Hello,

We supply research robots to university laboratories and robot football teams, who add their own software and parts. We need a child-sized humanoid that walks on two legs, and expect to sell 200 a year. It is a middle-priced product: a laboratory should be able to buy several, but will not forgive one that stands idle for weeks.

It should be 1.18 m tall and weigh 30 kg. Our software drives 23 axes: six in each leg, four in each arm, one in the waist and two in the neck. The robot must hold a crouch with its knees at right angles, rise from it on one leg, and balance on the toe or the edge of one foot. Each hand carries 1 kg at arm's length. It needs no fingers.

It should walk for two hours on a charge, drawing about 250 W, and run on 48 V so that our chargers fit. Charging must not mean taking covers off. Depth vision, speech and all computing are on board.

It works indoors among people, on dry floors and artificial turf. A stop button must cut the motors' supply even if one contact or switch in its circuit sticks. Staff will lift the robot and hang it from a gantry, so whatever they take hold of must bear three times its weight.

It will fall, and things will break. Any joint's drive must be replaceable with hand tools, from a small stock of spares.

Regards

# The design

**What the legs must hold**

My tally of battery, computers, drives and frame comes to about 34 kg, above the 30 asked for, so I size for 34. The thigh is 236 mm from hip to knee and the shank 280. With the knee at a right angle it stands 236 × 280 / 366 = 180 mm in front of the line from hip to ankle. On one leg the knee bears 31.5 kg: 309 N × 0.18 m = 56 N m. On two legs each knee holds 284 × 0.18 / 2 = 26 N m.

Standing on one foot also loads the hip sideways. About 22 kg of body sits 106.5 mm inboard and a free leg of 6 kg 213 mm: 9.81 × (22 × 0.1065 + 6 × 0.213) = 36 N m. The toe lies 122 mm ahead of the ankle and the sole's edge 50 mm aside, which asks for 41 N m in pitch and 17 in roll. An arm held out needs 4.5 N m for the 1 kg at 457 mm, and about 2.6 for itself.

**Twenty-three joints from three drives**

A drive tailored to each joint would fill a spares cupboard. One size for all would have to be the knee's, and its heavier motors, gears and bearings alone would add about 7 kg. I settle on three frames, all 64 mm long, with one driver board: S (57 mm across) for arms, neck and ankles, M (78) for waist, hip roll and hip yaw, L (94) for hip pitch and knee.

Each joint gives motor torque × ratio × 0.95, rated / peak. An arm joint has 0.36 / 1.1 × 36 = 12 / 38 N m against 7, and is held to 12 / 36. Hip roll has 0.85 / 2.53 × 36 = 29 / 87 against 36, so it stands on one leg only for short spells. In walking it carries the robot half the time and heats as at 36 / √2 = 25 N m, for which 25 to 1, with 20 N m, would be too little. At 36 to 1 the M drives still turn at 430 degrees a second. Their peak is held to 60, because their output screws have no fitted pins to help them. The knee has 1.4 / 4.3 × 32 = 43 / 131, limited to 40 / 130, against 26 held and 56 in rising. Hip pitch uses the same motor at 25 to 1 and is held to 30 / 90. The neck, at 10 to 1, is held to 3 / 7 for a head of well under 1 kg.

**Inside a drive**

A strain-wave gear of 100 to 1 would be compact, but the knee's 670 degrees a second would ask 11,200 rpm of the motor, and the rotor's inertia felt at the foot would grow by (100/32)², about ten times. A two-stage planetary set keeps the motor at 3,600 rpm and lets the leg yield on landing. Such a low ratio needs a strong motor in a short housing, so the rotor runs outside the stator, where the air gap is widest. The L motor's peak is a shear of 4.3 / (2 × 62 cm³) = 35 kPa, for bursts only.

A crossed roller bearing carries the output. Two encoders sit under the board. One reads the rotor, the other a magnet on a 2 mm pin that comes back from the output through the hollow sun gear, so the joint knows its angle at switch-on.

Screw friction alone is not to be trusted with the knee's peak. Two 5 mm pins on a 36 mm circle go on into the knee plate and take 130 / 0.036 = 3.6 kN each, 184 MPa in shear. Hip pitch and ankle cranks get fitted pins too. At 4,600 drives a year, housings, shields, nuts, flanges and rotor shafts are turned in two chuckings.

**Ankles worked from the calf**

Drives on the ankle's own axes would be simple, but would swing at the end of the leg. I put both in the calf, 103 and 165 mm below the knee, where their inertia about it is (0.103² + 0.165²) / (2 × 0.28²), a quarter as much. Each turns a 43 mm crank with up to 1.21 × 42 × 0.95 = 48 N m, and links run to a post on the heel. Both links together pitch the foot; against each other they roll it. I estimate at least 61 N m in pitch, and in roll 26 N m at the worst lean, both to be tested.

The links bow forward to pass the drives, and the longer one pays for it. At full toe-down and full roll its force reaches 2.0 kN, which at a bow of 32 mm means about 480 MPa, close to the yield of 7075. So it is cut from the handle's hardened steel, which bears twice that, for under 0.1 kg more a leg.

**Limbs that close round a drive**

At shoulder roll, elbow, neck pitch, hip roll and knee the driven link straddles its drive. A second bearing on the drive's cap takes the far side, so the output bearing does not carry the tilting load alone. The far cheek is a separate piece, because a closed fork could not be fitted. These parts are milled from 7075; 200 robots a year do not pay for forging dies. Upper arms and thighs are turned 6061 sleeves with their twist drives inside.

**A trunk that stands without its covers**

Covers could carry the load, but then nobody could run the robot open on the bench. Two laser-cut 6061 side plates, 5 mm thick and 132 mm apart inside, carry it instead. Two shelves, a computer rack, a neck plate and a milled base plate join them on dowels. The battery lies between the shelves and slides out to the left.

Chest and back covers, forearm shells and foot covers are moulded in PC-ABS, with draft. The other covers, which carry little, are printed, the visor in resin and the rest in PA12, and need no tools. The hands are rubber balls. The lifting handle is rubber over a hardened steel strip.

**Power, and cables past the joints**

Motors, gear sets, bearings, battery, computers, camera, microphones and loudspeaker are bought. The pack gives 48 V × 10.5 Ah = 504 Wh.

Cables through the joints would be tidier, but the ankle's sun gear is only 4.8 mm across, and the encoder pin runs through its bore. So 4.5 mm leads cross the moving joints in free loops, clamped on both links so that no plug flexes. Supply and CAN run from board to board along each limb, fused at 15 A a leg and 5 A an arm.

**Putting together and taking apart**

Each drive is built and tested on the bench. The left side plate goes on the base, then shelves, rack and neck plate, and the right plate closes the frame. Pelvis, legs, neck and covers follow, and the arms come last. A drive's mounting screws face its output, so to change one the driven link comes off first. The hip pitch drives stand back to back, and their rings must come off to reach the plugs.

**Check against the brief**

Height: met, 570 + 613 = 1,183 mm with straight legs. Mass: missed, about 34 kg against 30. I see no cheap cure: would the buyer take 34, and what a larger battery adds? Axes: met, 23.

Crouch on two legs: met, 26 of 40 N m, with 123 degrees of knee travel. Rising on one leg: met for short spells, 56 of 130 N m at the knee and 36 of 60 at hip roll. Balancing on toe or edge: to be tested, 41 against an estimated 61 N m and 17 against 26, and only for short spells, since the ankle is rated at 20 and 12 N m without end. At the corner of the ankle's range the long link bears 480 MPa, against a yield of about 1,050.

Payload: met at the joints, 7.1 of 12 N m, but the hand is a plain ball and the load has to be strapped to it. Two hours of walking: missed by sum, and to be tested once mended. 504 Wh at 250 W is 2.0 hours with nothing spare, so the battery must grow to allow for ageing, its room and mass to be worked out. Hip roll keeps within its continuous rating, at 25 of 29 N m. The boards lower the current when hot.

48 V and charging with the covers on: met, through a port in the left panel. Whether the buyer's chargers fit is open: I have to ask for their plug, and whether they charge to the 54.6 V of 13 cells in series. Vision, speech and computing: met, with a depth camera, six microphones, a loudspeaker and two computers. Stop: met, since each of the button's two contacts opens a switch of its own, and the two lie in series. There are no brakes, so a stopped robot would go limp at once. The driver boards lose their own supply too, so on each a capacitor then holds the lower switches of the bridge closed. That shorts the windings, and the robot sinks slowly. Whether the capacitor lasts long enough, and whether the robot still tips, has to be tested; until then it has to be caught.

Lifting at three times the weight: met by sum, for a one-sided pull too. With one leg carrying all, the handle's 8 mm strip, 9 mm high at its lowest, bears 1,000 N × 104 mm / 108 mm³ = 960 MPa against a yield of about 1,050. What is left would bear about 3 kg more robot, which a larger battery must keep within; a 4 mm strip would yield once one leg carried about 55 % of the load. Five M4 screws hold each leg to its bracket, and four M5 hold the bracket to the side plate. The hardest worked take 3.4 and 5.6 kN, about 440 MPa in shear against a yield of about 520; M3 in the leg would shear off. A gantry's tether goes through holes in the handle's brackets, where the same 1,000 N on one hole presses with 1,000 / (4.2 × 10) = 24 MPa, under a tenth of the yield of 6061. Drive replacement: met, with three frames in six motor and gear versions, but the waist drive sits close under the lower shelf, so a side plate must come off to free it. Falls: to be tested. There are no mechanical end stops, and the cable loops are exposed, so a limp joint can overrun and tear its leads: stops and guards have to be worked out before release. Work among people: not shown, until the risks of pinched fingers and of a falling robot are assessed. Dry floors: the soles are rubber, but their grip has yet to be measured. Artificial turf: to be tested, since only the bearings are sealed and the drives' caps have open windows. Laboratories' own software and parts: network and USB sockets open at the back, but mounts and supply for added parts are still to be designed. Price: not costed, which must be done before release.

The model that follows still has the smaller battery, and I hold back its release until the larger one is worked out.

design.py (build123d, millimetres) builds the pieces and their assembly, and ends with product, the parts list, where each made piece names the folder of its shop programs. Its other words: bodies: what moves as one, the first standing still; joins: how the copies of a body hold; joints: a tree, each at 0 in the pose drawn; loops: pins that close a linkage; couples: gears, screws, belts and cables; order: each copy with the way it comes from, and how far; show: about six seconds of the product at work; yearly: how many are made in a year; spec: the ratings, loads, sizes and flows of such a product; drives: what moves each axis; tools: tool points with their payload; balances: it walks, flies, swims or balances; harnesses: wires and cables with their ends, holds and runs, cut to length; tolerances: datums, sizes and fits that matter, by piece. Part 1 of 5:

FILE: design.py
"""Each link is drawn in its own frame: origin on its joint, X forward, Y to the robot's left, Z up.
Limbs are drawn for the left side. The robot faces -x in the product's frame."""
import math
from collections import defaultdict, namedtuple
from contextlib import contextmanager
from functools import cache

from build123d import *


X, Y, Z, ORIGIN = Vector(1, 0, 0), Vector(0, 1, 0), Vector(0, 0, 1), Vector(0, 0, 0)
FAR = 400

# ---------------------------------------------------------------- skeleton and pose
HIP_Y, HIP_ROLL_DROP, HIP_YAW_DROP = 106.5, 20, 82
KNEE_BACK, KNEE_DROP, SHANK, CROSS_DROP, ANKLE_HEIGHT = 14, 134, 280, 12, 42
WAIST_Z, NECK_Z, STEM = 74, 380, 41
SHOULDER_X, SHOULDER_Y, SHOULDER_Z = -5, 153, 335
TWIST_DROP, UPPER_ARM, HAND_DROP = 61, 147, 220
HIP_FACE_Y = 60.5  # the two hip drives' boards face each other, with room for their plugs

STANCE = {"hip pitch": -14, "knee": 24, "ankle pitch": -10}
POSE = {**{f"{side} {joint}": angle for side in ("left", "right") for joint, angle in STANCE.items()},
        "left shoulder pitch": 12, "left shoulder roll": 12, "left elbow": 26,
        "right shoulder pitch": -58, "right shoulder roll": 2, "right arm twist": -24, "right elbow": 28}

# ---------------------------------------------------------------- screws and bearings
# Machine screws are class 10.9 or better. They and the ring nuts go in with medium threadlocker.
CAP, BUTTON, SUNK, TAPPING = "ISO4762", "ISO7380", "ISO10642", "TAPPING"
PITCH = {2: 0.4, 2.5: 0.45, 3: 0.5, 4: 0.7, 5: 0.8}
CLEAR_D = {2: 2.4, 2.5: 2.9, 2.9: 3.4, 3: 3.4, 4: 4.5, 5: 5.5}
SINK_D = {2: 4.4, 2.9: 6.4, 3: 6.2, 4: 7.6, 5: 10}
HEADS = {CAP: {2: (3.8, 2), 2.5: (4.5, 2.5), 3: (5.5, 3), 4: (7, 4), 5: (8.5, 5)},
         BUTTON: {3: (5.7, 1.65), 4: (7.6, 2.2), 5: (9.5, 2.75)},
         SUNK: {3: (6.72, 1.86), 4: (8.96, 2.48), 5: (11.2, 3.1)}, TAPPING: {2.9: (5.5, 2.4)}}
TAPPING_PILOT, LEAD_IN = 2.3, 0.4
Bearing = namedtuple("Bearing", "bore od width split")
ROTOR_BEARING, CHEEK_BEARING = Bearing(10, 19, 5, 12.9), Bearing(15, 24, 5, 17.9)
BEARING_PRESS, BEARING_PLAY, CHEEK_FLOAT = 0.01, 0.02, 0.3  # each small bearing is pressed by one ring only
ROTOR_SEAT, CHEEK_SEAT = round(ROTOR_BEARING.od + BEARING_PLAY, 2), round(CHEEK_BEARING.od - BEARING_PRESS, 2)
BUSH_BORE, BUSH_D, BUSH_LENGTH, BUSH_FLANGE, BUSH_WALL = 8, 10, 7.5, 15, 1  # ISO 3547 flanged bush
Dowel = namedtuple("Dowel", "name d length")  # half of it is pressed into one piece
BASE_DOWEL, FRAME_DOWEL, LEG_DOWEL = Dowel("Dowel", 4, 10), Dowel("Frame dowel", 3, 10), Dowel("Leg dowel", 5, 12)
DOWEL_PLAY = {BASE_DOWEL: 0.05, FRAME_DOWEL: 0.1, LEG_DOWEL: 0.01}  # in the piece that slides onto it
FITTED_ZONE, REAM_STOCK, JIG_RUN_OUT = 0.02, 0.2, 0.5

# ---------------------------------------------------------------- joint drives, inside
# Depths count back from the output face. All three frames share them, and the cap and board.
Hub = namedtuple("Hub", "at pcd m")  # the steel hub of the reducer's output carrier, inside the output bearing
Pins = namedtuple("Pins", "d pcd proud")  # the hub's two hardened pins, which go through the output flange into the next link
# An outer-rotor motor: the outside of its bell, the outside and the bore of its stator, its stack, the depth at which its windings end, its hub's bore.
Kit = namedtuple("Kit", "bell stator seat stack end hub")
Frame = namedtuple("Frame", "name d bore kit bearing bearing_at hub pilot shoulder mount_pcd mount_m flange out_pcd out_m pins")
SMALL = Frame("S", 57, 48.8, Kit(48, 43, 27, 12, 49.5, 18), Bearing(25, 41, 8, 32.9), 6.5, Hub(6.7, 19, 3), 45, 6.5, 51, 3, 31, 24, 3, Pins(3, 19, 2.5))
MEDIUM = Frame("M", 78, 69, Kit(68, 62, 46, 12, 49.5, 21), Bearing(40, 56, 8, 47.9), 4, Hub(10, 30, 4), 61, 8, 71, 4, 46, 30, 5, Pins(4, 30, 2.5))
LARGE = Frame("L", 94, 85, Kit(84, 78, 60, 13, 51, 24), Bearing(50, 66, 8, 57.9), 4, Hub(10, 38, 5), 72, 8, 84, 4, 56, 30, 5, Pins(5, 36, 4.5))
# A frame takes stacks up to its own length, all against one shoulder. Torques in N m.
Motor = namedtuple("Motor", "name size stack rated peak")
ARM_MOTOR, ANKLE_MOTOR = Motor("S", SMALL, 11, 0.36, 1.1), Motor("S long", SMALL, SMALL.kit.stack, 0.41, 1.21)
MEDIUM_MOTOR, LARGE_MOTOR = Motor("M", MEDIUM, MEDIUM.kit.stack, 0.85, 2.53), Motor("L", LARGE, LARGE.kit.stack, 1.4, 4.3)
DRIVE_LENGTH, FACE_GAP = 64, 1
HALF_DRIVE = DRIVE_LENGTH / 2
CLAMP_GAP = 0.2  # between flange and hub, so that their screws clamp the output bearing's inner ring
OUTPUT_TEETH, INPUT_TEETH, INPUT_RING_WALL = (15.5, 25), (26.5, 30), 6  # the first stage's carrier lies between the two rows of teeth
OUTPUT_STAGE = {10: 3, 25: 5, 32: 5, 36: 6, 42: 6}  # its ratio, with four planets, for each whole ratio
WAIST_GROOVE_AT, WALL_FRONT, WALL_BACK, BOSS_END, HUB_END, HUB_D, LIP_D = 20, 30, 32, 35.5, 36, 23, 16.5
BELL_AT, BELL_WALL, AIR_GAP, WINDING_AT, WINDING_CLEAR, ROTOR_DISC = 32.5, 1, 0.3, 34, 0.5, (37.5, 43)
STATOR_TUBE_AT, STATOR_TUBE_WALL, STATOR_SHOULDER, STATOR_KEY_R, STATOR_KEY_H, LEAD_FRAME_BORE, PIN_SLEEVE = 38, 2, 1, 2.25, 1, 34, 3
REAR_BEARING_AT, SHIELD_FRONT, HOUSING_END, SHIELD_FLOOR, SHIELD_EDGE, CAP_AT, BOARD_AT = 44, 50, 51, 52, 53, 53.5, 55
WAVE_WASHER = (16, 18.6, 0.2, 1.8)  # bore, outside, strip, free height
NUT_PITCH, SPIGOT_D, SPIGOT_H, SUN_SHANK, SUN_RELIEF, RING_PIN, RING_PIN_PLAY = 0.75, 12, 2.5, 6, 6.2, 3, 0.1
PIN_D, PIN_LENGTH, PIN_END, PIN_SEAT, VENT_D = 2, 38, 48.5, 2.03, 1
HOLDER_D, HOLDER_AT, HOLDER_BORE, MAGNET_AT, OUTPUT_MAGNET = 5.2, 44.5, 2.05, 50.5, (4, 2)
TRACK_AT, TRACK_END, TRACK_BORE, TRACK_D, TRACK_SENSOR_R = 51.5, 53, 8, 20, 10.5  # the sensor lies at the ring's edge, where the field turns in the board's plane
SLIP, BOND, PRESS = 0.04, 0.06, 0.02
BOARD_D, BOARD_FLAT, BOARD_T, BOARD_SCREW_Y = 45, 18, 1.6, 19.5
GAP_PAD = (-15, -10.5, -13, 13)  # from x to x, from y to y
PHASE_R, PHASE_ANGLES, PHASE_PIN, THERMISTOR_ANGLES, THERMISTOR_PIN = 19, (152, 180, 208), 1.5, (125, 132), 0.7
SOCKET_Y, SOCKET_AT, SOCKET_W, SOCKET_H, SOCKET_PIN = 6.5, 59.3, 9.9, 5.3, 13.1  # Amass XT30PW-M, for the supply
CAN_SOCKET_BACK, CAN_SOCKET_ASIDE = 8.2, 8.5  # JST GH, beside each XT30
CAP_BORE, CAP_LID, CAP_PCD, CAP_ANGLES, CAP_WINDOW, CAP_WINDOW_AT = 46, 1.5, 52.5, (60, 180, 300), 36, 10
CHEEK_IN = HALF_DRIVE + FACE_GAP
SMALL_RING, MEDIUM_RING, LARGE_RING, CUP_PLAY = 31.5, 42.5, 52, 0.4

# ---------------------------------------------------------------- forks: X is the axis that they straddle
# plan and side are corners (u, v, radius) of one half; cheek is circles (y, z, radius) of one half, hollow if negative.
Fork = namedtuple("Fork", "plan cheek side floor screw_y screw_z")
SHOULDER_FORK = Fork([(40, -27, 12), (40, 27, 12)], [(0, 0, 24), (19, -53, 8)],
                     [(18, -TWIST_DROP, 0), (41, -52, 14), (41, 30, 0)], -36, 12, -43)
HIP_FORK = Fork([(44, -44, 44), (44, 44, 44)], [(0, 0, 25), (67, -38, -40), (42, -74, 3), (42, -83, 3)],
                [(45, -HIP_YAW_DROP, 0), (45, 30, 0)], -65, 12, -73)
ELBOW_FORK = Fork([(39, -32, 0), (39, 32, 0)], [(0, 0, 31), (25, -39, -11), (13, -47, 1)],
                  [(40, -47, 0), (40, 35, 0)], -35, 7, -40)
HEAD_FORK = Fork([(39, -30, 0), (39, 30, 0)], [(0, 0, 27), (52, -52, -40), (9, -83, 3)],
                 [(40, -87, 0), (40, 30, 0)], -72, 6, -79)
FORK_FILLET, CHEEK_RECESS, ELBOW_BEVEL, HEAD_BEVEL = 5.5, 34, 1.5, 2
BLOCK_HALF, BLOCK_BACK, BLOCK_RING_AT, BLOCK_SADDLE, BLOCK_CLIP = 20, -19, 16, -19, (6.5, -27.5)
HIP_BLOCK_TOP, HIP_BLOCK_BACK, HIP_BLOCK_RING_AT, HIP_BLOCK_SADDLE = 23, -22, 21, -22

# ---------------------------------------------------------------- arms
Sleeve = namedtuple("Sleeve", "drive d length socket window_x window_w window_z screw_m screw_angle")
ARM_SLEEVE = Sleeve(SMALL, 66, 75, 59, (-19, 0, 19), 10.5, (-12, -60), 3, 42)
THIGH_SLEEVE = Sleeve(MEDIUM, 87, 77, 80, (-17, 17), 24, (-13, -44), 4, 35)
SOCKET_DEPTH, SLEEVE_CLIP_Z, THIGH_GROOVES = 66, -34, (48, 62)
ELBOW_NECK, ELBOW_NECK_OUT = 10, 22
TONGUE, TONGUE_END = (36, 24), -65
SPINE_D, SPINE_WALL, SPINE_Z, SPINE_RIBS = 16, 2, (-227, -37), (-180, -222)
# Rows of a skin: z, back, front, half width, fullness (2 is an ellipse).
ARM_SHROUD = ((-123, -29, 28, 31.6, 2.4), (-108, -30, 29, 31.6, 2.3), (-92, -31, 31, 32, 2.1), (-75.3, -33, 33, 33, 2))
FOREARM = ((-173, -23.5, 23.5, 23.5, 2), (-155, -24, 24, 24, 2), (-105, -28, 27, 28, 2), (-62, -31, 28, 30, 2.2), (-47.2, -30, 27, 30, 2.3))
ELBOW_RELIEF = ((5, 22), (9, 40), (18, 50), (33, 71))  # the crook that lets the elbow fold 140 degrees
FOREARM_RELIEF = ((15.5, -47.3), (18.5, -76), (30, -104))
FOREARM_HOLE, WRIST_HOLE_Z = (-21, -55), -183
HAND_D, WRIST_D, WRIST_Z, STUB_D, STUB_END = 58, 47, -172, 36, -232

# ---------------------------------------------------------------- legs
KNEE = Vector(-KNEE_BACK, 0, -KNEE_DROP)
KNEE_HALF, KNEE_NECK = HALF_DRIVE - FACE_GAP, 27
THIGH_SHROUD = ((-117, -49, 42, 37, 3.2), (-104, -47, 43, 39, 2.8), (-90, -45, 44, 42, 2.3), (-77.3, -43.5, 43.5, 43.5, 2))
THIGH_SHROUD_HOLES = ((-24, -92), (23.5, -110))
KNEE_PLATE = ((0, 0, 36), (-25, -37, -8), (-12, -60, 5), (42, -60, 5))
KNEE_CHEEK = ((0, 0, 26), (-27, -33, -10), (-12, -60, 5), (42, -60, 5))
KNEE_PLATE_T, KNEE_CHEEK_T, KNEE_RECESS = 12, 7, 42
KNEE_SCREWS = ((-6, -59), (17, -58), (40, -57))
KNEE_DOWELS = [((x, HALF_DRIVE, z), Y) for x, z in ((5.5, -58), (38, -47))]  # they carry the knee's torque into the shin
SHIN_HALF, SHIN_SLOT, SHIN_SLOT_TOP, SHIN_SADDLE = 15, 8.5, 30, 10.5
# The shin is a truss: a front spar, a middle spar, and a strut from the calf down to the ankle's fork.
SHIN = ((48, -30, 0), (48, -160, 150), (29, -248, 60), (2, -SHANK - 20, 12), (-19, -SHANK - 5, 12), (-3, -250, 20),
        (-28, -202, 2), (-28, -68, 2), (-14, -68, 4.2), (-14, -30, 0))
SHIN_WINDOWS = (((42, -69, 4.2), (42, -150, 60), (39.5, -168, 4.2), (27, -168, 4.2), (27, -103, 30), (11, -69, 4.2)),
                ((2, -134, 4.2), (20.5, -120.5, 4.2), (20.5, -148.5, 4.2)),
                ((38.5, -174, 4.2), (24.5, -240, 4.2), (10, -240, 4.2), (25.5, -174, 4.2)),
                ((-21, -204, 4.2), (10, -204, 4.2), (0.5, -245, 4.2)))
SHIN_COVER = ((-236, 14, 36, 17, 5), (-200, 21, 44, 18, 5), (-160, 27, 51, 20, 5), (-110, 30, 54, 22, 5), (-68, 30, 53, 23, 5))
CALF = ((-20, -64, 0), (-48, -65, 18), (-49, -206, 18), (-20, -206, 0))
CALF_HALF, COVER_WALL = 35, 2.5
CRANK, CRANK_HUB, CRANK_TIP, CRANK_T = 43, 19, 9, 11
AnkleDrive = namedtuple("AnkleDrive", "name x z side link bow")
ANKLE_DRIVES = (AnkleDrive("upper", -9, -103, 1, 179, 32), AnkleDrive("lower", -11, -165, -1, 106, 14))
LINK_Y, LINK_W, LINK_T, LINK_EYE = 30, 12, 6, 10.5
BALL_D, BALL_RING_D, BALL_RING_W, BALL_NECK, BALL_FACE, BALL_W = 12, 16, 4, 7, 8.5, 14  # it tilts 34 degrees
BALL_SEAT, BALL_SHOULDER = BALL_RING_D + 0.03, 14.4  # retaining compound holds each ring against its shoulder, with about 3 kN
HEEL, HEEL_BASE, HEEL_HALF = (-38, 23), (-22, 9), 13
CROSS_R, CROSS_PLAY, PIN_PLAY = 7.5, 0.1, 0.02
YOKE_X, YOKE_T, YOKE_R, YOKE_BASE = 16, 7, 8, 8
CROSS_X, CROSS_Y = (cheek - BUSH_WALL - CROSS_PLAY for cheek in (YOKE_X, SHIN_SLOT))
FOOT_HEEL, FOOT_TOE, FOOT_HALF, HEEL_R = -101, 122, 50, 32
SOLE_T, FOOT_PLATE_T, SOLE_RIM, SOLE_TOP, FOOT_TOP = 5, 6, 4, -20, -3
FOOT_OPENING = (-56, 36, -26, 26, 9)
FOOT_PLATE_Z = SOLE_T - ANKLE_HEIGHT
FOOT_DECK = FOOT_PLATE_Z + FOOT_PLATE_T

# ---------------------------------------------------------------- pelvis and trunk, frame
PELVIS_HALF = HIP_FACE_Y - LARGE.shoulder
BRIDGE_X, BRIDGE_LOW, BRIDGE_VAULT, BRIDGE_TAIL, KEEL_Z = 30, 49, 62, -47, -52
PELVIS_COVER, PELVIS_COVER_HALF = ((58, 90, 0), (-62, 90, 0), (-62, -61, 54), (58, -61, 54)), 44
TRUNK = ((78.5, -89, 59, 81, 4.5), (82, -93, 63, 85, 4.5), (88, -96, 66, 87, 4.5), (130, -98, 75, 91, 4.5), (215, -100, 87, 99, 4.5),
         (278, -99, 95.5, 106, 4.5), (325, -95, 82, 109, 4.5), (355, -87, 70, 108, 4.2), (372, -76, 59, 102, 4),
         (382, -62, 48, 88, 3.6), (387, -50, 40, 62, 3))
BREASTPLATE = ((64, 58), (93, 278), (63, 398))  # two flats on the chest, which meet in a crease
TRUNK_SEAM = ((22, 60), (22, 290), (-3, 303), (-3, FAR))
SIDE_PANEL = ((14, 112, 6), (14, 274, 6), (-76, 274, 6), (-76, 112, 6))
PANEL_FIELD, PANEL_SUNK, PANEL_PORT = (-62, 0, 125, 236, 3), 0.7, (-11, 7, 244, 269, 5)
SEAM_GAP, TRUNK_DRAFT, DRAFT, LUG_SLOPE, LUG_T = 0.4, 1.3, 1, 0.01, 2.5
FRAME_Y, SIDE_T, SHELF_T, BULKHEAD_T = 66, 5, 6, 3
FRAME_OUT = FRAME_Y + SIDE_T
SIDE_PLATE = ((-62, 83.5, 4), (46, 82, 4), (52, 130, 20), (57, 322, 12), (34, 375, 6), (-50, 375, 6), (-75, 361, 5), (-80, 340, 20), (-80, 112, 10))
BASE_Z, BASE_T, NECK_PLATE_Z, NECK_PLATE_T, NECK_BAR = WAIST_Z + MEDIUM.shoulder, 8, 366, 7, (5, 33)
BASE_X, BASE_EAR_T, BASE_EAR_TOP, BASE_ROWS, BASE_MIDDLE = (-6, 44), 10, 119, (2, 36), 103
SHELF_Z, DECK_Z, SHELF_BACK, SHELF_FRONT = 140, 252, -78, 31
RACK_X, RACK_LOW, RACK_HIGH = -44, 292, 362
BATTERY_X, BATTERY_TOP, BATTERY_SOCKET = (-62, 11), 250.5, Vector(-44, 81, 205)
BATTERY_R, BATTERY_PLAY, CUSHION_T = 4, 1.5, 2
DUCT_FOOT, DUCT_TOP, DUCT_Z, DUCT_WALL = (45, 56, -36, 36, 3), (52, 67, -42, 42, 3), 79.5, 1.2
SPEAKER_AT, SPEAKER_CONE, SPEAKER_FACE = Vector(58, -30, 322), 24, 30  # the middle of its face
ARRAY_Y, ARRAY_Z, ARRAY_D, ARRAY_T, CAPSULE_PCD = 30, 302, 42, 6, 32
FOAM_T, SOUND_PORT = 2, 2
FAN, FAN_T, FAN_HOLES, FAN_THROAT, FAN_Z = 40, 15, 32, 37, 220
POWER_BOARD, POWER_BOARD_AT, POWER_BOARD_HOLES, SPACER_H = (66, 122), (-4, 0), (56, 112), 6
POWER_SOCKETS = {"battery": ("J1", -27.5, -3.6), "left leg": ("J2", -34, 47), "right leg": ("J3", -34, -47), "waist": ("J4", -24.1, -17),
                 "left arm": ("J5", -3, 40), "right arm": ("J6", -3, -38), "neck": ("J7", 25.5, -6), "AI computer": ("J8", 26, 22),
                 "motion computer": ("J9", -24.1, 16), "stop button": ("J10", -27, 26), "power button": ("J11", -24, -31),
                 "USB": ("J12", -12, -25), "inertial unit": ("J13", -17, 25), "battery data": ("J14", -16, 35.5)}
EDGE_SOCKETS, EDGE_PEG, SOCKET_PITCH = ("waist", "motion computer"), 4.6, 3  # Micro-Fit 3.0
NECK_HOLE, WAIST_HOLE, WAIST_BAY = 43, 44.5, ((-64, 38, 20), (-32, 61, 20), (30, 63, 0))
CHIN_HOLLOW_X, CHIN_HOLLOW_Z, CHIN_HOLLOW_R = 36, 357.5, 55  # it lets the head bow 70 degrees
HANDLE_Z, HANDLE_Y, HANDLE_T, HANDLE_ROOT, HANDLE_END, HANDLE_NOSE = 346, 56, 12, -120, -260, 19
# The middle line of the handle's left half as corners (x, y, radius); half heights of its rubber and its steel core as (x, height, radius).
CORE_T = 8  # one leg can carry the whole pull
HANDLE_PLAN = ((-80, HANDLE_Y - CORE_T / 2), (-128, HANDLE_Y - CORE_T / 2, 44), (HANDLE_END + HANDLE_T / 2, 70, 54))
HANDLE_HEIGHTS = ((HANDLE_ROOT, 9.5), (-150, 6, 100), (-225, 13, 100), (HANDLE_END - 1, 13))
CORE_HEIGHTS = ((-95, 17), (-105, 17), (-118, 7), (-150, 4.5), (-190, 7), (HANDLE_END, 7))

# ---------------------------------------------------------------- head
HEAD = ((19, 50, 70, 12, 2), (25, 32, 75, 27, 2.1), (44, -8, 80, 46, 2.3), (66, -50, 84, 59, 2.4), (92, -59, 88, 66, 2.5),
        (123, -60, 90, 67, 2.5), (151, -53, 80, 61, 2.4), (174, -37, 63, 47, 2.2), (186, -19, 42, 29, 2.1), (191, -3, 24, 13, 2), (192, 6, 14, 4, 2))
HEAD_OPENING = ((59, 0, 0), (59, 19, 0), (38, 32, 20), (10, 62, 24), (-80, 74, 0), (-80, 0, 0))
HEAD_SEAM = ((27, 0, 0), (29, 158, 30), (-80, 158, 0), (-80, 0, 0))
VISOR = ((120, 36, 0), (120, 146, 0), (44, 137, 5), (42, 88, 30), (60, 60, 20), (63, 36, 3))
EAR, EAR_D, EAR_RING_W, EAR_SEAT = (-2, 104), 58, 3, 61
CAMERA, CAMERA_X, CAMERA_Z, CAMERA_SCREWS, BRACKET_T = (25, 90, 25), 47, 116, 45, 2  # it sees 87 by 58 degrees
HEAD_BAR_TOP, HEAD_BAR_HALF = 86, 12


# ================================================================ sketches and features
def outline(*corners):
    """A sketch through corners (u, v) or (u, v, radius)."""
    points, radii = [Vector(c[0], c[1]) for c in corners], [c[2] if len(c) > 2 else 0 for c in corners]
    turns = []
    for i, (p, r) in enumerate(zip(points, radii)):
        a, b = (points[i - 1] - p).normalized(), (points[(i + 1) % len(points)] - p).normalized()
        half = math.radians(a.get_angle(b)) / 2
        back = r / math.tan(half)
        turns.append((p + a * back, p + (a + b).normalized() * (r / math.sin(half) - r) if r else None, p + b * back))
    return joined(turns)


def belt(*circles):
    """A sketch that wraps circles (u, v, radius) anticlockwise; a negative radius is a hollow."""
    tangents = []
    for (u0, v0, r0), (u1, v1, r1) in zip(circles, circles[1:] + circles[:1]):
        tangents.append(math.atan2(v1 - v0, u1 - u0) - math.acos((r0 - r1) / math.hypot(u1 - u0, v1 - v0)))
    turns = []
    for i, (u, v, r) in enumerate(circles):
        start = tangents[i - 1]
        sweep = (tangents[i] - start) % math.tau - math.tau * (r < 0)
        turns.append([Vector(u + r * math.cos(start + sweep * t), v + r * math.sin(start + sweep * t)) for t in (0, 0.5, 1)])
    return joined(turns)


def joined(turns):
    with BuildSketch() as sketch:
        with BuildLine():
            for (start, middle, end), following in zip(turns, turns[1:] + turns[:1]):
                if middle is not None:
                    ThreePointArc(start, middle, end)
                if (following[0] - end).length > 1e-6:
                    Line(end, following[0])
        make_face()
    return sketch.sketch


def both_halves(corners):
    return outline(*corners, *[(-c[0], *c[1:]) for c in reversed(corners)])


def panel(u0, u1, v0, v1, r=0):
    return outline((u0, v0, r), (u1, v0, r), (u1, v1, r), (u0, v1, r))


def disc(r, u=0, v=0):
    with BuildSketch() as sketch:
        with Locations((u, v)):
            Circle(r)
    return sketch.sketch


def grown(sketch, by):
    with BuildSketch() as result:
        add(sketch)
        offset(amount=by)
    return result.sketch


def blended(radius, *sketches, less=()):
    """Sketches joined into one, their inside corners rounded for the cutter."""
    with BuildSketch() as result:
        for sketch in sketches:
            add(sketch)
        for sketch in less:
            add(sketch, mode=Mode.SUBTRACT)
        face = result.face()
        ring = [Vector(0.3, 0).rotate(Axis.Z, 7 + 10 * k) for k in range(36)]
        inside = [v for v in result.vertices() if sum(face.is_inside(Vector(v) + step) for step in ring) > 19]
        if inside:
            fillet(inside, radius)
    return result.sketch


def upward(sketch, z0, z1, mode=Mode.ADD):
    """Extrudes a sketch in (x, y) from z0 to z1."""
    extrude(Plane.XY.offset(z0) * sketch, amount=z1 - z0, dir=Z, mode=mode)


def across(sketch, y0, y1, mode=Mode.ADD):
    """Extrudes a sketch in (x, z) from y0 to y1."""
    extrude(Plane.XZ.offset(-min(y0, y1)) * sketch, amount=abs(y1 - y0), dir=Y, mode=mode)


def along(sketch, x0, x1, mode=Mode.ADD):
    """Extrudes a sketch in (y, z) from x0 to x1."""
    extrude(Plane.YZ.offset(min(x0, x1)) * sketch, amount=abs(x1 - x0), dir=X, mode=mode)


def tapered(plane, sketch, length, mode=Mode.ADD):
    """Extrudes a sketch from a plane, with the mould's draft."""
    extrude(plane * sketch, amount=abs(length), dir=plane.z_dir * math.copysign(1, length), taper=DRAFT, mode=mode)


def turned(profile, mode=Mode.ADD):
    """Revolves corners (r, z) about Z."""
    revolve(Plane.XZ * outline(*profile), Axis.Z, mode=mode)


def broken(profile):
    """A lathe profile with each corner (r, z, chamfer) cut off."""
    points = []
    for i, corner in enumerate(profile):
        p = Vector(*corner[:2])
        ways = [(Vector(*profile[k % len(profile)][:2]) - p).normalized() for k in (i - 1, i + 1)]
        points += [p + way * corner[2] for way in ways] if len(corner) > 2 else [p]
    return [(round(p.X, 4), round(p.Y, 4)) for p in points]


def by_depth(*corners):
    """A lathe profile from corners (diameter, depth behind the output face, chamfer)."""
    return broken([(c[0] / 2, -c[1], *c[2:]) for c in corners])


def posts(seats, d, start, end, mode=Mode.ADD):
    """A cylinder at each seat (point, way), from start to end along the way."""
    with Locations(*[Plane(Vector(at) + way * (start + end) / 2, z_dir=way) for at, way in seats]):
        Cylinder(d / 2, abs(end - start), mode=mode)


def bores(seats, d, start, end):
    posts(seats, d, start, end, Mode.SUBTRACT)


def cones(seats, d0, d1, start, end, mode=Mode.SUBTRACT):
    with Locations(*[Plane(Vector(at) + way * (start + end) / 2, z_dir=way) for at, way in seats]):
        Cone(d0 / 2, d1 / 2, end - start, mode=mode)


def seat(at, out, d, depth):
    """A fitted bore with a lead-in at its mouth."""
    bores([(at, out)], d, -depth, 0)
    cones([(at, out)], d, d + 2 * LEAD_IN, -LEAD_IN, 0)


def rim(builder, axis, at):
    """The outer edges of the flat faces that lie square to an axis at that coordinate."""
    faces = builder.faces().filter_by(axis).filter_by_position(axis, at - 0.01, at + 0.01)
    return [edge for face in faces for edge in face.outer_wire().edges()]


def mirrored(left):
    with BuildPart() as right:
        mirror(left, Plane.XZ)
    return right.part


def polar(r, degrees, z=0):
    return Vector(r * math.cos(math.radians(degrees)), r * math.sin(math.radians(degrees)), z)


def turn(place, way):
    return (Location(place) * Pos(way)).position - Location(place).position


# ---------------------------------------------------------------- screwed joints
class Bolts(namedtuple("Bolts", "kind d length grip seats")):
    """A set of like screws. Each seat is the point under the head and the way that the head faces."""

    def at(self, plane):
        return self._replace(seats=[(plane.from_local_coords(p), turn(plane, way)) for p, way in self.seats])

    def other_side(self):
        return self._replace(seats=[(flip(p), flip(way)) for p, way in self.seats])

    def both_sides(self):
        return self._replace(seats=self.seats + self.other_side().seats)


def flip(v, side=-1):
    v = Vector(v)
    return Vector(v.X, side * v.Y, v.Z)


def bolts(kind, d, length, grip, way, points):
    return Bolts(kind, d, length, grip, [(Vector(p), way) for p in points])


def clearance(screws, sink=0, beyond=0):
    """Through holes, with a countersink or a counterbore that high."""
    hole = CLEAR_D[screws.d]
    bores(screws.seats, hole, -screws.grip - beyond, 0)
    if screws.kind == SUNK:
        head = HEADS[SUNK][screws.d][0]
        cones(screws.seats, hole, head + 1, (hole - head) / 2, 0.5)
    elif sink:
        bores(screws.seats, SINK_D[screws.d], 0, sink)


def wells(screws, mode=Mode.SUBTRACT):
    """Moulded counterbores, with draft."""
    cones(screws.seats, SINK_D[screws.d], SINK_D[screws.d] + 1.5, 0, 60, mode)


def tapped(screws, through=0, before=0):
    """Tapped holes: through that much metal, or blind with the tap drill's run-out."""
    if screws.kind == TAPPING:
        return bores(screws.seats, TAPPING_PILOT, -screws.length - 1.5, -screws.grip)
    if through:
        return bores(screws.seats, screws.d, -screws.grip - through, before - screws.grip)
    pitch = PITCH[screws.d]
    thread, core = screws.length + 2 * pitch, screws.d - pitch
    drilled = thread + 2 * pitch
    bores(screws.seats, screws.d, -thread, before - screws.grip)
    bores(screws.seats, core, -drilled, -thread)
    cones(screws.seats, 0, core, -drilled - 0.3 * core, -drilled)


def dowel_holes(dowel, seats, tight=0, run_out=1.5):
    """Blind reamed holes for half a dowel, with the drill's run-out."""
    reamed, core = dowel.length / 2 + 0.3, before_reaming(dowel.d - tight)
    bores(seats, dowel.d - tight, -reamed, 0)
    bores(seats, core, -reamed - run_out, -reamed)
    cones(seats, 0, core, -reamed - run_out - 0.3 * core, -reamed - run_out)


def before_reaming(d):
    """The stock drill that leaves a reamer its cut."""
    return math.floor(10 * (d - REAM_STOCK) + 0.01) / 10


def left_and_right(seats):
    return seats + [(flip(at), flip(way)) for at, way in seats]


# ---------------------------------------------------------------- skins
def oval(z, back, front, half, fullness, pull):
    points = []
    for k in range(40):
        c, s = -math.cos(k * math.tau / 40), math.sin(k * math.tau / 40)
        reach = (abs(c) ** fullness + abs(s) ** fullness) ** (-1 / fullness)
        runs_on = 2 if pull < 0 < c else 1  # the back cover's sides run on straight to the seam
        p = Vector((front + back) / 2 + (front - back) / 2 * c * reach * runs_on, half * s * reach, z)
        points.append(drafted(p, pull) if pull else p)
    return Wire([Edge.make_spline(points, periodic=True, parameters=list(range(41)))])


def drafted(p, pull):
    """The trunk narrows from its seam along X, the way that each cover leaves its mould."""
    low, high = TRUNK[0][0], TRUNK[-1][0]
    up = (2 * p.Z - low - high) / (high - low)
    seam = TRUNK_SEAM[0][0] + (TRUNK_SEAM[-1][0] - TRUNK_SEAM[0][0]) * math.sin(max(up, 0) * math.pi / 2) ** 2
    taper = pull * (p.X - seam) * math.tan(math.radians(TRUNK_DRAFT))
    return Vector(p.X, p.Y * (1 - taper / 100), p.Z - taper * up)


def even(rows):
    """Rows at even steps, on curves through the given ones that never overshoot them."""
    steps = [math.hypot(b[0] - a[0], 2 * max(abs(v - u) for u, v in zip(a[1:4], b[1:4]))) for a, b in zip(rows, rows[1:])]
    rates = [[(v - u) / h for u, v in zip(a, b)] for a, b, h in zip(rows, rows[1:], steps)]
    slopes = [rates[0], *([2 * p * q / (p + q) if p * q > 0 else 0 for p, q in zip(a, b)] for a, b in zip(rates, rates[1:])), rates[-1]]
    out, count = [], max(round(sum(steps) / 14), 6)
    for i in range(count):
        s, k = i * sum(steps) / (count - 1), 0
        while k < len(steps) - 1 and s > steps[k]:
            s, k = s - steps[k], k + 1
        t, h = s / steps[k], steps[k]
        out.append([(1 + 2 * t) * (1 - t) ** 2 * a + t * (1 - t) ** 2 * h * p + t * t * (3 - 2 * t) * b + t * t * (t - 1) * h * q
                    for a, b, p, q in zip(rows[k], rows[k + 1], slopes[k], slopes[k + 1])])
    return out


@cache
def skin(rows, wall=0, open_ends=False, pull=0):
    """A smooth solid through the rows; with a wall, the room inside it."""
    low, high, end = rows[0][0], rows[-1][0], -0.5 if open_ends else wall
    inner = [(low + end + (z - low) * (1 - 2 * end / (high - low)), back + min(wall, half / 4), front - min(wall, half / 4),
              half - min(wall, half / 4), fullness) for z, back, front, half, fullness in rows]
    return Solid.make_loft([oval(*row, pull) for row in even(inner)])


# ================================================================ where drives, screws and clips sit
def mount_bolts(size):
    head = FACE_GAP + size.mount_m
    return bolts(CAP, size.mount_m, 2 * size.mount_m + 2, size.shoulder - head, Z, [polar(size.mount_pcd / 2, 30 + 60 * k, -head) for k in range(6)])


def output_bolts(size, low_heads=False):
    kind, length, grip = (BUTTON, 12, 4) if low_heads else (CAP, 10, 4) if size is SMALL else (CAP, 14, 5)
    return bolts(kind, size.out_m, length, grip, Z, [polar(size.out_pcd / 2, 30 + 60 * k, grip) for k in range(6)])


def shield_bolts(size):
    return bolts(CAP, 2.5, 8, SHIELD_EDGE - HOUSING_END, -Z, [polar((size.d + size.bore) / 4 - 0.2, a, -SHIELD_EDGE) for a in CAP_ANGLES])


def cap_bolts(size):
    """On the small frame they go through the shield into the housing, on the others into the shield."""
    head = DRIVE_LENGTH - 4
    length, grip = (12, head - HOUSING_END) if size is SMALL else (10, head - CAP_AT)
    return bolts(CAP, 2, length, grip, -Z, [polar(CAP_PCD / 2, a, -head) for a in CAP_ANGLES])


def hub_bolts(size):
    head = size.hub.m + 0.2
    return bolts(CAP, size.hub.m, 10, size.hub.at - head, Z, [polar(size.hub.pcd / 2, a, -head) for a in (60, 120, 240, 300)])


def cheek_bolts(fork):
    return bolts(CAP, 4, 10, 2.5, -X, [(-CHEEK_IN - 2.5, k * fork.screw_y, fork.screw_z) for k in (1, -1)])


def sleeve_bolts(sleeve):
    z, a = -(SOCKET_DEPTH + sleeve.length) / 2, sleeve.screw_angle
    r = sleeve.d / 2 - 0.3
    return Bolts(SUNK, sleeve.screw_m, 2 * sleeve.screw_m + 2, r - sleeve.socket / 2, [(polar(r, b, z), polar(1, b)) for b in (a, 180 - a, 180 + a, -a)])


def drive_seat(size, plane, depth):
    """The cup, pilot bore and screw holes that take a drive's housing."""
    axis, screws = [(plane.origin, plane.z_dir)], mount_bolts(size).at(plane)
    if depth > size.shoulder:
        bores(axis, size.d + CUP_PLAY, -depth, -size.shoulder)
    seat(plane.origin - plane.z_dir * size.shoulder, -plane.z_dir, size.pilot, size.shoulder)
    if size is SMALL:
        bores(axis, size.d + CUP_PLAY, -FACE_GAP - size.mount_m, 0)
    clearance(screws, 0 if size is SMALL else size.mount_m)


def carrier_pins(size, plane=Plane.XY):
    return [(plane.from_local_coords(polar(size.pins.pcd / 2, a)), plane.z_dir) for a in (0, 180)]


def output_seat(size, plane, sink, low_heads=False, reamed=0):
    """The pilot bore, pin holes and screw holes that take a drive's output flange.

    Where the screws' friction is less than the drive's peak, the pin holes are reamed to fit, through that much metal."""
    seat(plane.origin, -plane.z_dir, SPIGOT_D, SPIGOT_H + 0.5)
    bores(carrier_pins(size, plane), size.pins.d + (0 if reamed else 0.1), 0, reamed or size.pins.proud + 0.5)
    clearance(output_bolts(size, low_heads).at(plane), sink)


BOARD_BOLTS = bolts(CAP, 2, 6, BOARD_T, -Z, [(0, k * BOARD_SCREW_Y, -BOARD_AT - BOARD_T) for k in (1, -1)])

# A drive's plane lies on its output face: z points out of it, x toward its sockets. On an output's plane x points to one of the two pins.
WAIST_DRIVE = WAIST_OUT = Plane((0, 0, WAIST_Z), -X, -Z)
NECK_DRIVE = Plane((0, 0, NECK_Z), Y, Z)
SHOULDER_DRIVE = Plane((SHOULDER_X, SHOULDER_Y - STEM, SHOULDER_Z), -Z, Y)
BLOCK_OUT = Plane((0, 0, -STEM), X, Z)
BLOCK_DRIVE = FORK_OUT = Plane((HALF_DRIVE, 0, 0), -Z, X)
SHOULDER_BLOCK, NECK_BLOCK, HEAD_FORK_AT = Plane(ORIGIN, X, Y), Plane((0, 0, STEM), -Y, Z), Plane(ORIGIN, -Y, -Z)
SLEEVE_DRIVE = Plane(ORIGIN, -X, Z)
ELBOW_AXES = Plane(ORIGIN, Y, Z)
ELBOW_DRIVE = Plane((HALF_DRIVE, 0, -UPPER_ARM), Z, X)
HIP_DRIVE = Plane((0, HIP_FACE_Y, 0), Z, Y)
HIP_OUT = Plane((0, HIP_FACE_Y - HIP_Y, 0), X.rotate(Axis.Y, -30), Y)
HIP_ROLL_DRIVE = Plane((HALF_DRIVE, 0, -HIP_ROLL_DROP), -Y, X)
KNEE_DRIVE, KNEE_OUT = Plane(KNEE + Y * HALF_DRIVE, Z, Y), Plane((0, HALF_DRIVE, 0), Z, Y)
CALF_DRIVES = [Plane((a.x, a.side * HALF_DRIVE, a.z), -X, Y * a.side) for a in ANKLE_DRIVES]


def side_bolts(d, length, *points):
    return bolts(SUNK, d, length, SIDE_T, Y, [(x, FRAME_OUT, z) for x, z in points])


def side_dowels(*points):
    return [((x, FRAME_Y, z), Y) for x, z in points]


def cover_bolts(*points, grip=3):
    return bolts(CAP, 3, 8, grip, Y, [(x, FRAME_OUT + grip, z) for x, z in points])


def grid(us, vs):
    return [(u, v) for u in us for v in vs]


BASE_BOLTS = side_bolts(5, 14, *grid(BASE_ROWS, (BASE_MIDDLE - 9.5, BASE_MIDDLE + 9.5)))
BASE_DOWELS = side_dowels(*grid(BASE_ROWS, [BASE_MIDDLE]))  # they carry the trunk's pitching moment
SHELF_BOLTS = [side_bolts(3, 12, *grid((-74, 20), [z + SHELF_T / 2])) for z in (SHELF_Z, DECK_Z)]
SHELF_DOWELS = [side_dowels(*grid((-67, 27), [z + SHELF_T / 2])) for z in (SHELF_Z, DECK_Z)]
NECK_PLATE_BOLTS = side_bolts(3, 12, *grid((15, 23), [NECK_PLATE_Z + NECK_PLATE_T / 2]))
NECK_PLATE_DOWELS = side_dowels(*grid((8.5, 29.5), [NECK_PLATE_Z + NECK_PLATE_T / 2]))
RACK_BOLTS = side_bolts(3, 12, *grid([RACK_X + SHELF_T / 2], (RACK_LOW + 6, RACK_HIGH - 10)))
RACK_DOWELS = side_dowels(*grid([RACK_X + SHELF_T / 2], (RACK_LOW + 14, RACK_HIGH - 18)))
FRAME_DOWELS = [*SHELF_DOWELS[0], *SHELF_DOWELS[1], *NECK_PLATE_DOWELS, *RACK_DOWELS]
BRACKET_BOLTS = side_bolts(5, 14, (-69, HANDLE_Z - 8), (-69, HANDLE_Z + 8), (-53, HANDLE_Z + 13), (-55, HANDLE_Z))
CHEST_BOLTS = cover_bolts((49, 315), (30, 285), (30, 249), (43, 128), grip=LUG_T)
BACK_BOLTS = cover_bolts((-66, 300), (-56, 100), grip=LUG_T)
PANEL_BOLTS = cover_bolts((-21, 130), (-21, 264))
CUP_BOLTS = bolts(CAP, 3, 10, 5, Z, [(u, v, FRAME_OUT + 5 - SHOULDER_DRIVE.origin.Y) for u, v in grid((-26, 26), (-26, 26))])
BATTERY_BOLTS = bolts(CAP, 4, 8, 3, Y, [(x, FRAME_OUT + 3, z) for x, z in ((-70, 165), (-70, 232), (0, 133))])
BULKHEAD_BOLTS = [bolts(CAP, 3, 8, BULKHEAD_T, X, [(SHELF_FRONT + BULKHEAD_T, y, z + SHELF_T / 2) for y in (-42, 42)]) for z in (SHELF_Z, DECK_Z)]
SWITCH_PLATE_BOLTS = bolts(CAP, 3, 8, BULKHEAD_T, -X, [(SHELF_BACK - BULKHEAD_T, y, DECK_Z + SHELF_T / 2) for y in (-20, 20)])
POWER_BOARD_Z = DECK_Z + SHELF_T + SPACER_H
POWER_BOARD_BOLTS = bolts(CAP, 3, 12, SPACER_H + BOARD_T, Z, [(POWER_BOARD_AT[0] + i * POWER_BOARD_HOLES[0] / 2, k * POWER_BOARD_HOLES[1] / 2, POWER_BOARD_Z + BOARD_T)
                                                              for i, k in grid((-1, 1), (-1, 1))])
AI_BOLTS = bolts(CAP, 3, 8, BULKHEAD_T, -X, [(SHELF_FRONT, y, z) for y, z in grid((-46, 46), (158, 240))])
AI_BOX, COMPUTER_BOX = (SHELF_FRONT + BULKHEAD_T, 68, 150, 248), (-72, RACK_X, RACK_LOW + 1, RACK_HIGH - 3)
DUCT_BOLTS = bolts(CAP, 3, 8, BULKHEAD_T, -Z, [(60, y, AI_BOX[2] - BULKHEAD_T) for y in (-47, 47)])
SPEAKER_BOLTS = bolts(CAP, 3, 8, BULKHEAD_T, -X, [(SHELF_FRONT, SPEAKER_AT.Y + y, SPEAKER_AT.Z) for y in (-16, 16)])
# The microphone array's plane is the inside of the chest's upper flat: z points out of the robot.
CREASE, FLAT_TOP = (Vector(x, ARRAY_Y, z) for x, z in BREASTPLATE[1:])
ARRAY = Plane(CREASE - X * COVER_WALL + (FLAT_TOP - CREASE) * (ARRAY_Z - CREASE.Z) / (FLAT_TOP.Z - CREASE.Z), Y, Y.cross(FLAT_TOP - CREASE))
CAPSULES = [(polar(CAPSULE_PCD / 2, 60 * k), Z) for k in range(6)]
COMPUTER_BOLTS = bolts(CAP, 3, 10, SHELF_T, X, [(RACK_X + SHELF_T, y, z) for y, z in grid((-42, 42), (RACK_LOW + 6, RACK_HIGH - 8))])
IMU_BOLTS = bolts(CAP, 3, 12, 8, X, [(RACK_X + SHELF_T + 8, y, RACK_LOW + 8) for y in (13, 33)])
HANDLE_BOLTS = bolts(CAP, 4, 12, 6, Y, [(x, HANDLE_Y + 6, HANDLE_Z + z) for x, z in ((-100, 13), (-112, 6), (-99, 0), (-112, -6), (-100, -13))])
BUTTON_Y, BUTTON_Z = 30, 274
FAN_X = SHELF_BACK - BULKHEAD_T - FAN_T
FAN_BOLTS = bolts(BUTTON, 3, 16, FAN_T - 2, -X, [(FAN_X + 2, i * FAN_HOLES / 2, FAN_Z + k * FAN_HOLES / 2) for i, k in grid((-1, 1), (-1, 1))])

RING_BOLTS = bolts(CAP, 5, 12, 3, Y, [(x, PELVIS_HALF + 3, z) for x, z in ((-24, 55), (-9, 57), (9, 57), (24, 55))])
RING_DOWELS = [((x, PELVIS_HALF, 66), Y) for x in (-21, 21)]  # they carry the hip's torque and set both hips on one axis
KEEL_BOLTS = bolts(CAP, 4, 10, 3, Y, [(x, PELVIS_HALF + 3, KEEL_Z) for x in (-9, 9)])
PELVIS_FRONT_BOLTS = bolts(CAP, 3, 8, 3, X, [(BRIDGE_X + 3, y, 64) for y in (-30, 30)])
PELVIS_BACK_BOLTS = bolts(CAP, 3, 8, 3, -X, [(BRIDGE_TAIL - 3, y, 67) for y in (-28, 28)])
KNEE_PLATE_BOLTS = bolts(CAP, 5, 14, 5, Y, [(x, HALF_DRIVE + 5, z) for x, z in KNEE_SCREWS])
KNEE_CHEEK_BOLTS = bolts(BUTTON, 5, 12, 4, -Y, [(x, -CHEEK_IN - 4, z) for x, z in KNEE_SCREWS])
THIGH_SHROUD_BOLTS = bolts(CAP, 3, 10, 5, Y, [(x, KNEE_HALF + 5, z) for x, z in ((2, -82.5), (-23, -82.5), (14.5, -92))])
ARM_SHROUD_BOLTS = bolts(CAP, 3, 8, 3, Y, [(0, ELBOW_NECK_OUT + 3, -83)])
FOREARM_BOLTS = bolts(CAP, 3, 8, 3, Y, [(x, TONGUE[0] / 2 + 3, -58) for x in (-6, 6)])
SHIN_COVER_BOLTS = bolts(BUTTON, 3, 6, 2, X, [(SHIN[0][0] + 2, 0, z) for z in (-80, -120)])
CALF_BOLTS = bolts(CAP, 3, 8, 3, -X, [(-31, 0, z) for z in (-72, -199)])
YOKE_BOLTS = bolts(SUNK, 4, 14, FOOT_PLATE_T, -Z, [(k * (YOKE_X + YOKE_T / 2 - 0.5), y, FOOT_PLATE_Z) for k, y in grid((-1, 1), (-12, 12))])
HEEL_BOLTS = bolts(SUNK, 4, 14, FOOT_PLATE_T, -Z, [(HEEL[0] + x, y, FOOT_PLATE_Z) for x, y in grid((HEEL_BASE[0] + 7, HEEL_BASE[1] - 6), (-8, 8))])
FOOT_COVER_BOLTS = bolts(CAP, 3, 8, 3, Z, [(x, y, FOOT_DECK + 3) for x, y in ((82, 0), (-76, -18), (-76, 18))])
ABOUT_FACE = Plane(ORIGIN, -X, Z)

CAMERA_BOLTS = bolts(BUTTON, 3, 5, BRACKET_T, -X, [(CAMERA_X - BRACKET_T, k * CAMERA_SCREWS / 2, CAMERA_Z) for k in (-1, 1)])
CAMERA_BRACKET_BOLTS = bolts(CAP, 3, 8, BRACKET_T, Z, [(0, y, HEAD_BAR_TOP + BRACKET_T) for y in (-7, 7)])
FACE_BOLTS = bolts(TAPPING, 2.9, 13, 5, -X, [(HEAD_BAR_HALF - 5, y, 79) for y in (-15, 15)])
SKULL_BOLTS = bolts(CAP, 3, 8, 3, -X, [(-HEAD_BAR_HALF - 3, y, 80) for y in (-6.5, 6.5)])

# A clip's plane lies under its screw: z points out of the face, x from the screw toward the cable.
CLIP_T, CLIP_REACH, CLIP_W, CABLE_D = 1.6, 7.5, 8, 4.5
CLIP_RISE = CABLE_D / 2 + 1.1
CLIP_BOLT = bolts(BUTTON, 3, 5, CLIP_T, Z, [(0, 0, CLIP_T)])
CUP_PAD = 35
CUP_CLIP = Plane((-CUP_PAD, 0, -18), Z, -X)
BLOCK_CLIPS = [Plane((BLOCK_CLIP[0], k * BLOCK_HALF, BLOCK_CLIP[1]), -Z, Y * k) for k in (-1, 1)]
BLOCK_BACK_CLIPS = [Plane((BLOCK_BACK, k * 15.5, -30), -Z, -X) for k in (-1, 1)]
SHOULDER_CHEEK_CLIP = Plane((-40, CLIP_REACH, -24), -Y, -X)
HIP_CHEEK_FLAT = 42
HIP_CHEEK_CLIP = Plane((-HIP_CHEEK_FLAT, CLIP_REACH, -52), -Y, -X)
RING_CLIP = Plane((0, HIP_FACE_Y - FACE_GAP, 64), Z, Y)
HIP_BLOCK_CLIP = Plane((-17, -29, HIP_BLOCK_TOP), -Y, Z)
HIP_BLOCK_BACK_CLIP = Plane((HIP_BLOCK_BACK, -34, 12), Y.rotate(Axis.X, -30), -X)
SHROUD_CLIP = Plane(flip(THIGH_SHROUD_BOLTS.seats[-1][0]) - Y * SPACER_H, (-1, 0, -1), -Y)  # on a spacer, under the inner shroud's front screw
SHROUD_CLIP_BOLT = CLIP_BOLT._replace(length=16)

KNEE_CLIP = Plane((4, -CHEEK_IN - KNEE_CHEEK_T, -42), -X, -Y)
SHELF_CLIP = Plane((SHELF_BACK, 20, SHELF_Z + SHELF_T / 2), -Y, -X)
DECK_CLIP = Plane((SHELF_BACK, 48.5, DECK_Z + SHELF_T / 2), Y, -X)
TAIL_CLIP = Plane((BRIDGE_TAIL, 15, 67), -Y, -X)
BULKHEAD_CLIP = Plane((SHELF_FRONT, -46, 313), Y, -X)
RACK_CLIP = Plane((RACK_X + SHELF_T, 0, 328), Y, X)
SIDE_CLIP = Plane((-52, FRAME_OUT, 336), X, Y)
BRIDGE_CLIP = Plane((-29.5, 31, BRIDGE_VAULT), -X, -Z)
HEAD_CLIP = Plane((-HEAD_BAR_HALF, -26, 80), -Y, -X)
ARM_CLIP_ANGLE = 180 - math.degrees(math.atan2(CLIP_REACH, ARM_SLEEVE.d / 2 + CLIP_RISE))  # the cable lies in the middle of the sleeve's back
ARM_CLIP = Plane(polar(ARM_SLEEVE.d / 2, ARM_CLIP_ANGLE, SLEEVE_CLIP_Z), polar(1, ARM_CLIP_ANGLE + 90), polar(1, ARM_CLIP_ANGLE))
GROMMET_HOLE, GROMMET_WALL, GROMMET_LIP = 11.5, 5, 1.5  # the hole passes an XT30 plug
THIGH_GROMMET = Plane((-THIGH_SLEEVE.d / 2, 0, -SOCKET_AT), Z, -X)


# ================================================================ covers and shells
def cover_posts(screws, outer):
    """Posts from the skin in to the frame, with the screws sunk deep in them."""
    with BuildPart() as bosses:
        posts(screws.seats, 11, -screws.grip, 60)
        add(outer, mode=Mode.INTERSECT)
    return bosses.part


@cache
def trunk_form(pull, wall=0):
    """The outside of the chest or the back, or the room inside that wall."""
    r = CHIN_HOLLOW_R + wall
    with BuildPart() as hollow:
        cones([((CHIN_HOLLOW_X - wall, 0, CHIN_HOLLOW_Z + CHIN_HOLLOW_R), X)], 2 * r, 2 * r + 6, 0, 80, Mode.ADD)
        fillet(rim(hollow, Axis.X, CHIN_HOLLOW_X - wall), 5 + wall)
    with BuildPart() as form:
        add(skin(TRUNK, wall, pull=pull))
        if pull > 0:
            across(outline(*[(x - wall, z) for x, z in BREASTPLATE], (FAR, FAR), (FAR, 0)), -FAR, FAR, Mode.SUBTRACT)
            add(hollow.part, mode=Mode.SUBTRACT)
    return form.part


@cache
def trunk_shell(pull):
    """The wall in front of the seam, or behind it."""
    front, seam, notch = outline(*TRUNK_SEAM, (FAR, FAR), (FAR, 60)), TRUNK_SEAM[-1][0], SHOULDER_Z + 29
    with BuildPart() as notches:  # the arm's cable and its clip come up through the shoulder
        across(outline((-30, notch + 1), (seam, notch), (22, notch + 1), (22, FAR), (-30, FAR)), -FAR, FAR)
        upward(outline((-40, -88), (seam, -87), (32, -88), (32, 88), (seam, 87), (-40, 88)), 0, FAR, Mode.SUBTRACT)
    with BuildPart() as shell:
        add(trunk_form(pull))
        add(trunk_form(pull, COVER_WALL), mode=Mode.SUBTRACT)
        if pull > 0:
            across(front, -FAR, FAR, Mode.INTERSECT)
            upward(disc(WAIST_HOLE), 0, 100, Mode.SUBTRACT)
            x, y = DUCT_FOOT[1] + SEAM_GAP, DUCT_FOOT[3] + SEAM_GAP  # the air duct's mouth
            upward(outline((0, -y - 1), (x, -y, 3), (x, y, 3), (0, y + 1)), 0, 100, Mode.SUBTRACT)
        else:
            across(Pos(-SEAM_GAP, 0) * front, -FAR, FAR, Mode.SUBTRACT)
            upward(outline(*WAIST_BAY, *[(x, -y, r) for x, y, r in WAIST_BAY[::-1]]), 0, 100, Mode.SUBTRACT)
        upward(disc(NECK_HOLE, seam), NECK_PLATE_Z, FAR, Mode.SUBTRACT)
        across(disc(SMALL_RING + 1, SHOULDER_X, SHOULDER_Z), -FAR, FAR, Mode.SUBTRACT)
        add(notches.part, mode=Mode.SUBTRACT)
    return shell.part


def trunk_lugs(screws, pull, plate_edge):
    """Lugs that stand from a cover's face and lie against the side plates."""
    with BuildPart() as lugs:
        for at, _ in screws.seats:
            tip, root = at.X - pull * 6, pull * 110
            for side in (1, -1):
                loft([Plane.YZ.offset(x) * panel(side * (FRAME_OUT + LUG_SLOPE * pull * (plate_edge - x)), side * (at.Y + LUG_SLOPE * abs(x - tip)),
                                                 at.Z - 7 - abs(x - tip) / 20, at.Z + 7 + abs(x - tip) / 20) for x in (tip, root)])
        posts(screws.both_sides().seats, 6, -screws.grip, -1)
        add(skin(TRUNK, 1, pull=pull), mode=Mode.INTERSECT)
    return lugs.part


def chest_collars():
    """A collar leads the loudspeaker's sound to its grille, and a low rim centres the microphone array."""
    speaker, array, long = [(SPEAKER_AT + X * FOAM_T, X)], [(ARRAY.origin - X * 15, X)], 30
    draft = 2 * long * math.tan(math.radians(DRAFT))
    with BuildPart() as collars:
        cones(array, ARRAY_D + 3.2, ARRAY_D + 3.2 + draft, 0, long, Mode.ADD)
        cones(array, ARRAY_D + 1.4, ARRAY_D + 1.4 - draft, 0, long)
        split(bisect_by=ARRAY.offset(-FOAM_T - 1.5))
        cones(speaker, SPEAKER_CONE + 4.4, SPEAKER_CONE + 4.4 + draft, 0, long, Mode.ADD)
        cones(speaker, SPEAKER_CONE + 2, SPEAKER_CONE + 2 - draft, 0, long)
        add(trunk_form(1, 1), mode=Mode.INTERSECT)
    return collars.part


def make_chest_cover():
    shell, lugs, collars = trunk_shell(1), trunk_lugs(CHEST_BOLTS, 1, 57), chest_collars()
    with BuildPart() as cover:
        add(shell)
        add(lugs)
        add(collars)
        clearance(CHEST_BOLTS.both_sides())
        wells(CHEST_BOLTS.both_sides())
        grille = [(SPEAKER_AT + (Y * r).rotate(Axis.X, 360 * k / count), X) for r, count in ((0, 1), (4.5, 6), (9, 12)) for k in range(count)]
        bores(grille, SOUND_PORT, 0, 40)
        bores([(ARRAY.from_local_coords(at), X) for at, _ in CAPSULES], SOUND_PORT, -1, 10)  # a port for each microphone
    return cover.part


def make_back_cover():
    shell, lugs = trunk_shell(-1), trunk_lugs(BACK_BOLTS, -1, -80)
    with BuildPart() as cover:
        add(shell)
        across(outline(*SIDE_PANEL), -FAR, FAR, Mode.SUBTRACT)
        add(lugs)
        clearance(BACK_BOLTS.both_sides())
        wells(BACK_BOLTS.both_sides())
        for side in (1, -1):
            along(panel(side * (HANDLE_Y - 1), side * (FRAME_Y + 1), HANDLE_Z - HANDLE_NOSE - 1, HANDLE_Z + HANDLE_NOSE + 1, 1), -FAR, -60, Mode.SUBTRACT)
        for _, at, _ in SERVICE_PORTS:
            along(panel(at.Y - 9, at.Y + 9, at.Z - 11, at.Z + 11, 2), -FAR, -60, Mode.SUBTRACT)
        bores([((-80, side * BUTTON_Y, BUTTON_Z), -X) for side in (1, -1)], 26, 0, 40)
        with BuildSketch(Plane.YZ.offset(-85)):  # vents
            with Locations((0, 324), (0, FAN_Z)), GridLocations(7.5, 0, 8, 1):
                SlotOverall(38, 4, rotation=90)
        extrude(amount=-30, mode=Mode.SUBTRACT)
    return cover.part


@cache
def make_left_side_panel():
    """Warm air leaves by its slots. On the left, its port gives on the battery's charging socket and gauge."""
    shell, bosses = trunk_shell(-1), cover_posts(PANEL_BOLTS, skin(TRUNK, 1, pull=-1))
    with BuildPart() as field:
        across(panel(*PANEL_FIELD), 0, FAR)
        add(skin(TRUNK, PANEL_SUNK, pull=-1), mode=Mode.SUBTRACT)
    with BuildPart() as door:
        add(shell)
        across(grown(outline(*SIDE_PANEL), -SEAM_GAP), 0, FAR, Mode.INTERSECT)
        add(field.part, mode=Mode.SUBTRACT)
        across(panel(*PANEL_PORT), 0, FAR, Mode.SUBTRACT)
        for x in range(-66, -30, 7):
            across(panel(x - 2, x + 2, *PANEL_PORT[2:4], 1.9), 0, FAR, Mode.SUBTRACT)
        add(bosses)
        clearance(PANEL_BOLTS, 60)
    return door.part


def make_right_side_panel():
    return mirrored(make_left_side_panel())


def make_air_duct():
    """It leads outside air from under the chest up to the AI computer's blower."""
    ends, screws = ((DUCT_Z, DUCT_FOOT), (AI_BOX[2], DUCT_TOP)), DUCT_BOLTS
    x, y, z = screws.seats[1][0]
    with BuildPart() as duct:
        loft([Plane.XY.offset(at) * panel(*mouth) for at, mouth in ends])
        upward(panel(x - 5, x + 5, -y - 4.5, y + 4.5, 3), z, z + screws.grip)
        loft([Plane.XY.offset(at) * grown(panel(*mouth), -DUCT_WALL) for at, mouth in ends], mode=Mode.SUBTRACT)
        clearance(screws)
    return duct.part


def pelvis_cover(side, screws):
    with BuildPart() as outer:
        across(outline(*PELVIS_COVER), -PELVIS_COVER_HALF, PELVIS_COVER_HALF)
        fillet([e for k in (1, -1) for e in rim(outer, Axis.Y, k * PELVIS_COVER_HALF)], 7)
    with BuildPart() as room:
        half = PELVIS_COVER_HALF - COVER_WALL
        across(grown(outline(*PELVIS_COVER), -COVER_WALL), -half, half)
        fillet([e for k in (1, -1) for e in rim(room, Axis.Y, k * half)], 7 - COVER_WALL)
    bosses = cover_posts(screws, outer.part)
    with BuildPart() as cover:
        add(outer.part)
        add(room.part, mode=Mode.SUBTRACT)
        for opening in (disc(LARGE.d / 2 + 1), panel(BRIDGE_TAIL - 3, BRIDGE_X + 0.5, 20, FAR), panel(-14.5, 14.5, KEEL_Z - 4.2, 0)):
            across(opening, -FAR, FAR, Mode.SUBTRACT)
        add(bosses)
        across(panel(side * SEAM_GAP / 2, side * FAR, -FAR, WAIST_Z - 0.5), -FAR, FAR, Mode.INTERSECT)
        clearance(screws, 60)
    return cover.part


def make_pelvis_front_cover():
    return pelvis_cover(1, PELVIS_FRONT_BOLTS)


def make_pelvis_back_cover():
    return pelvis_cover(-1, PELVIS_BACK_BOLTS)


EARS = [((EAR[0], 0, EAR[1]), Y * side) for side in (1, -1)]


@cache
def head_shell():
    with BuildPart() as shell:
        add(skin(HEAD))
        add(skin(HEAD, COVER_WALL), mode=Mode.SUBTRACT)
        across(outline(*HEAD_OPENING), -FAR, FAR, Mode.SUBTRACT)
    return shell.part


def make_face_shell():
    shell = head_shell()
    with BuildPart() as brace:
        upward(panel(31, 38, -80, 80), 74, 84)
        posts(FACE_BOLTS.seats, 8, -FACE_BOLTS.grip - 21, -FACE_BOLTS.grip)
        add(skin(HEAD, 1), mode=Mode.INTERSECT)
    with BuildPart() as face:
        add(shell)
        across(outline(*HEAD_SEAM), -FAR, FAR, Mode.SUBTRACT)
        across(outline(*VISOR), -FAR, FAR, Mode.SUBTRACT)
        add(brace.part)
        tapped(FACE_BOLTS)
    return face.part
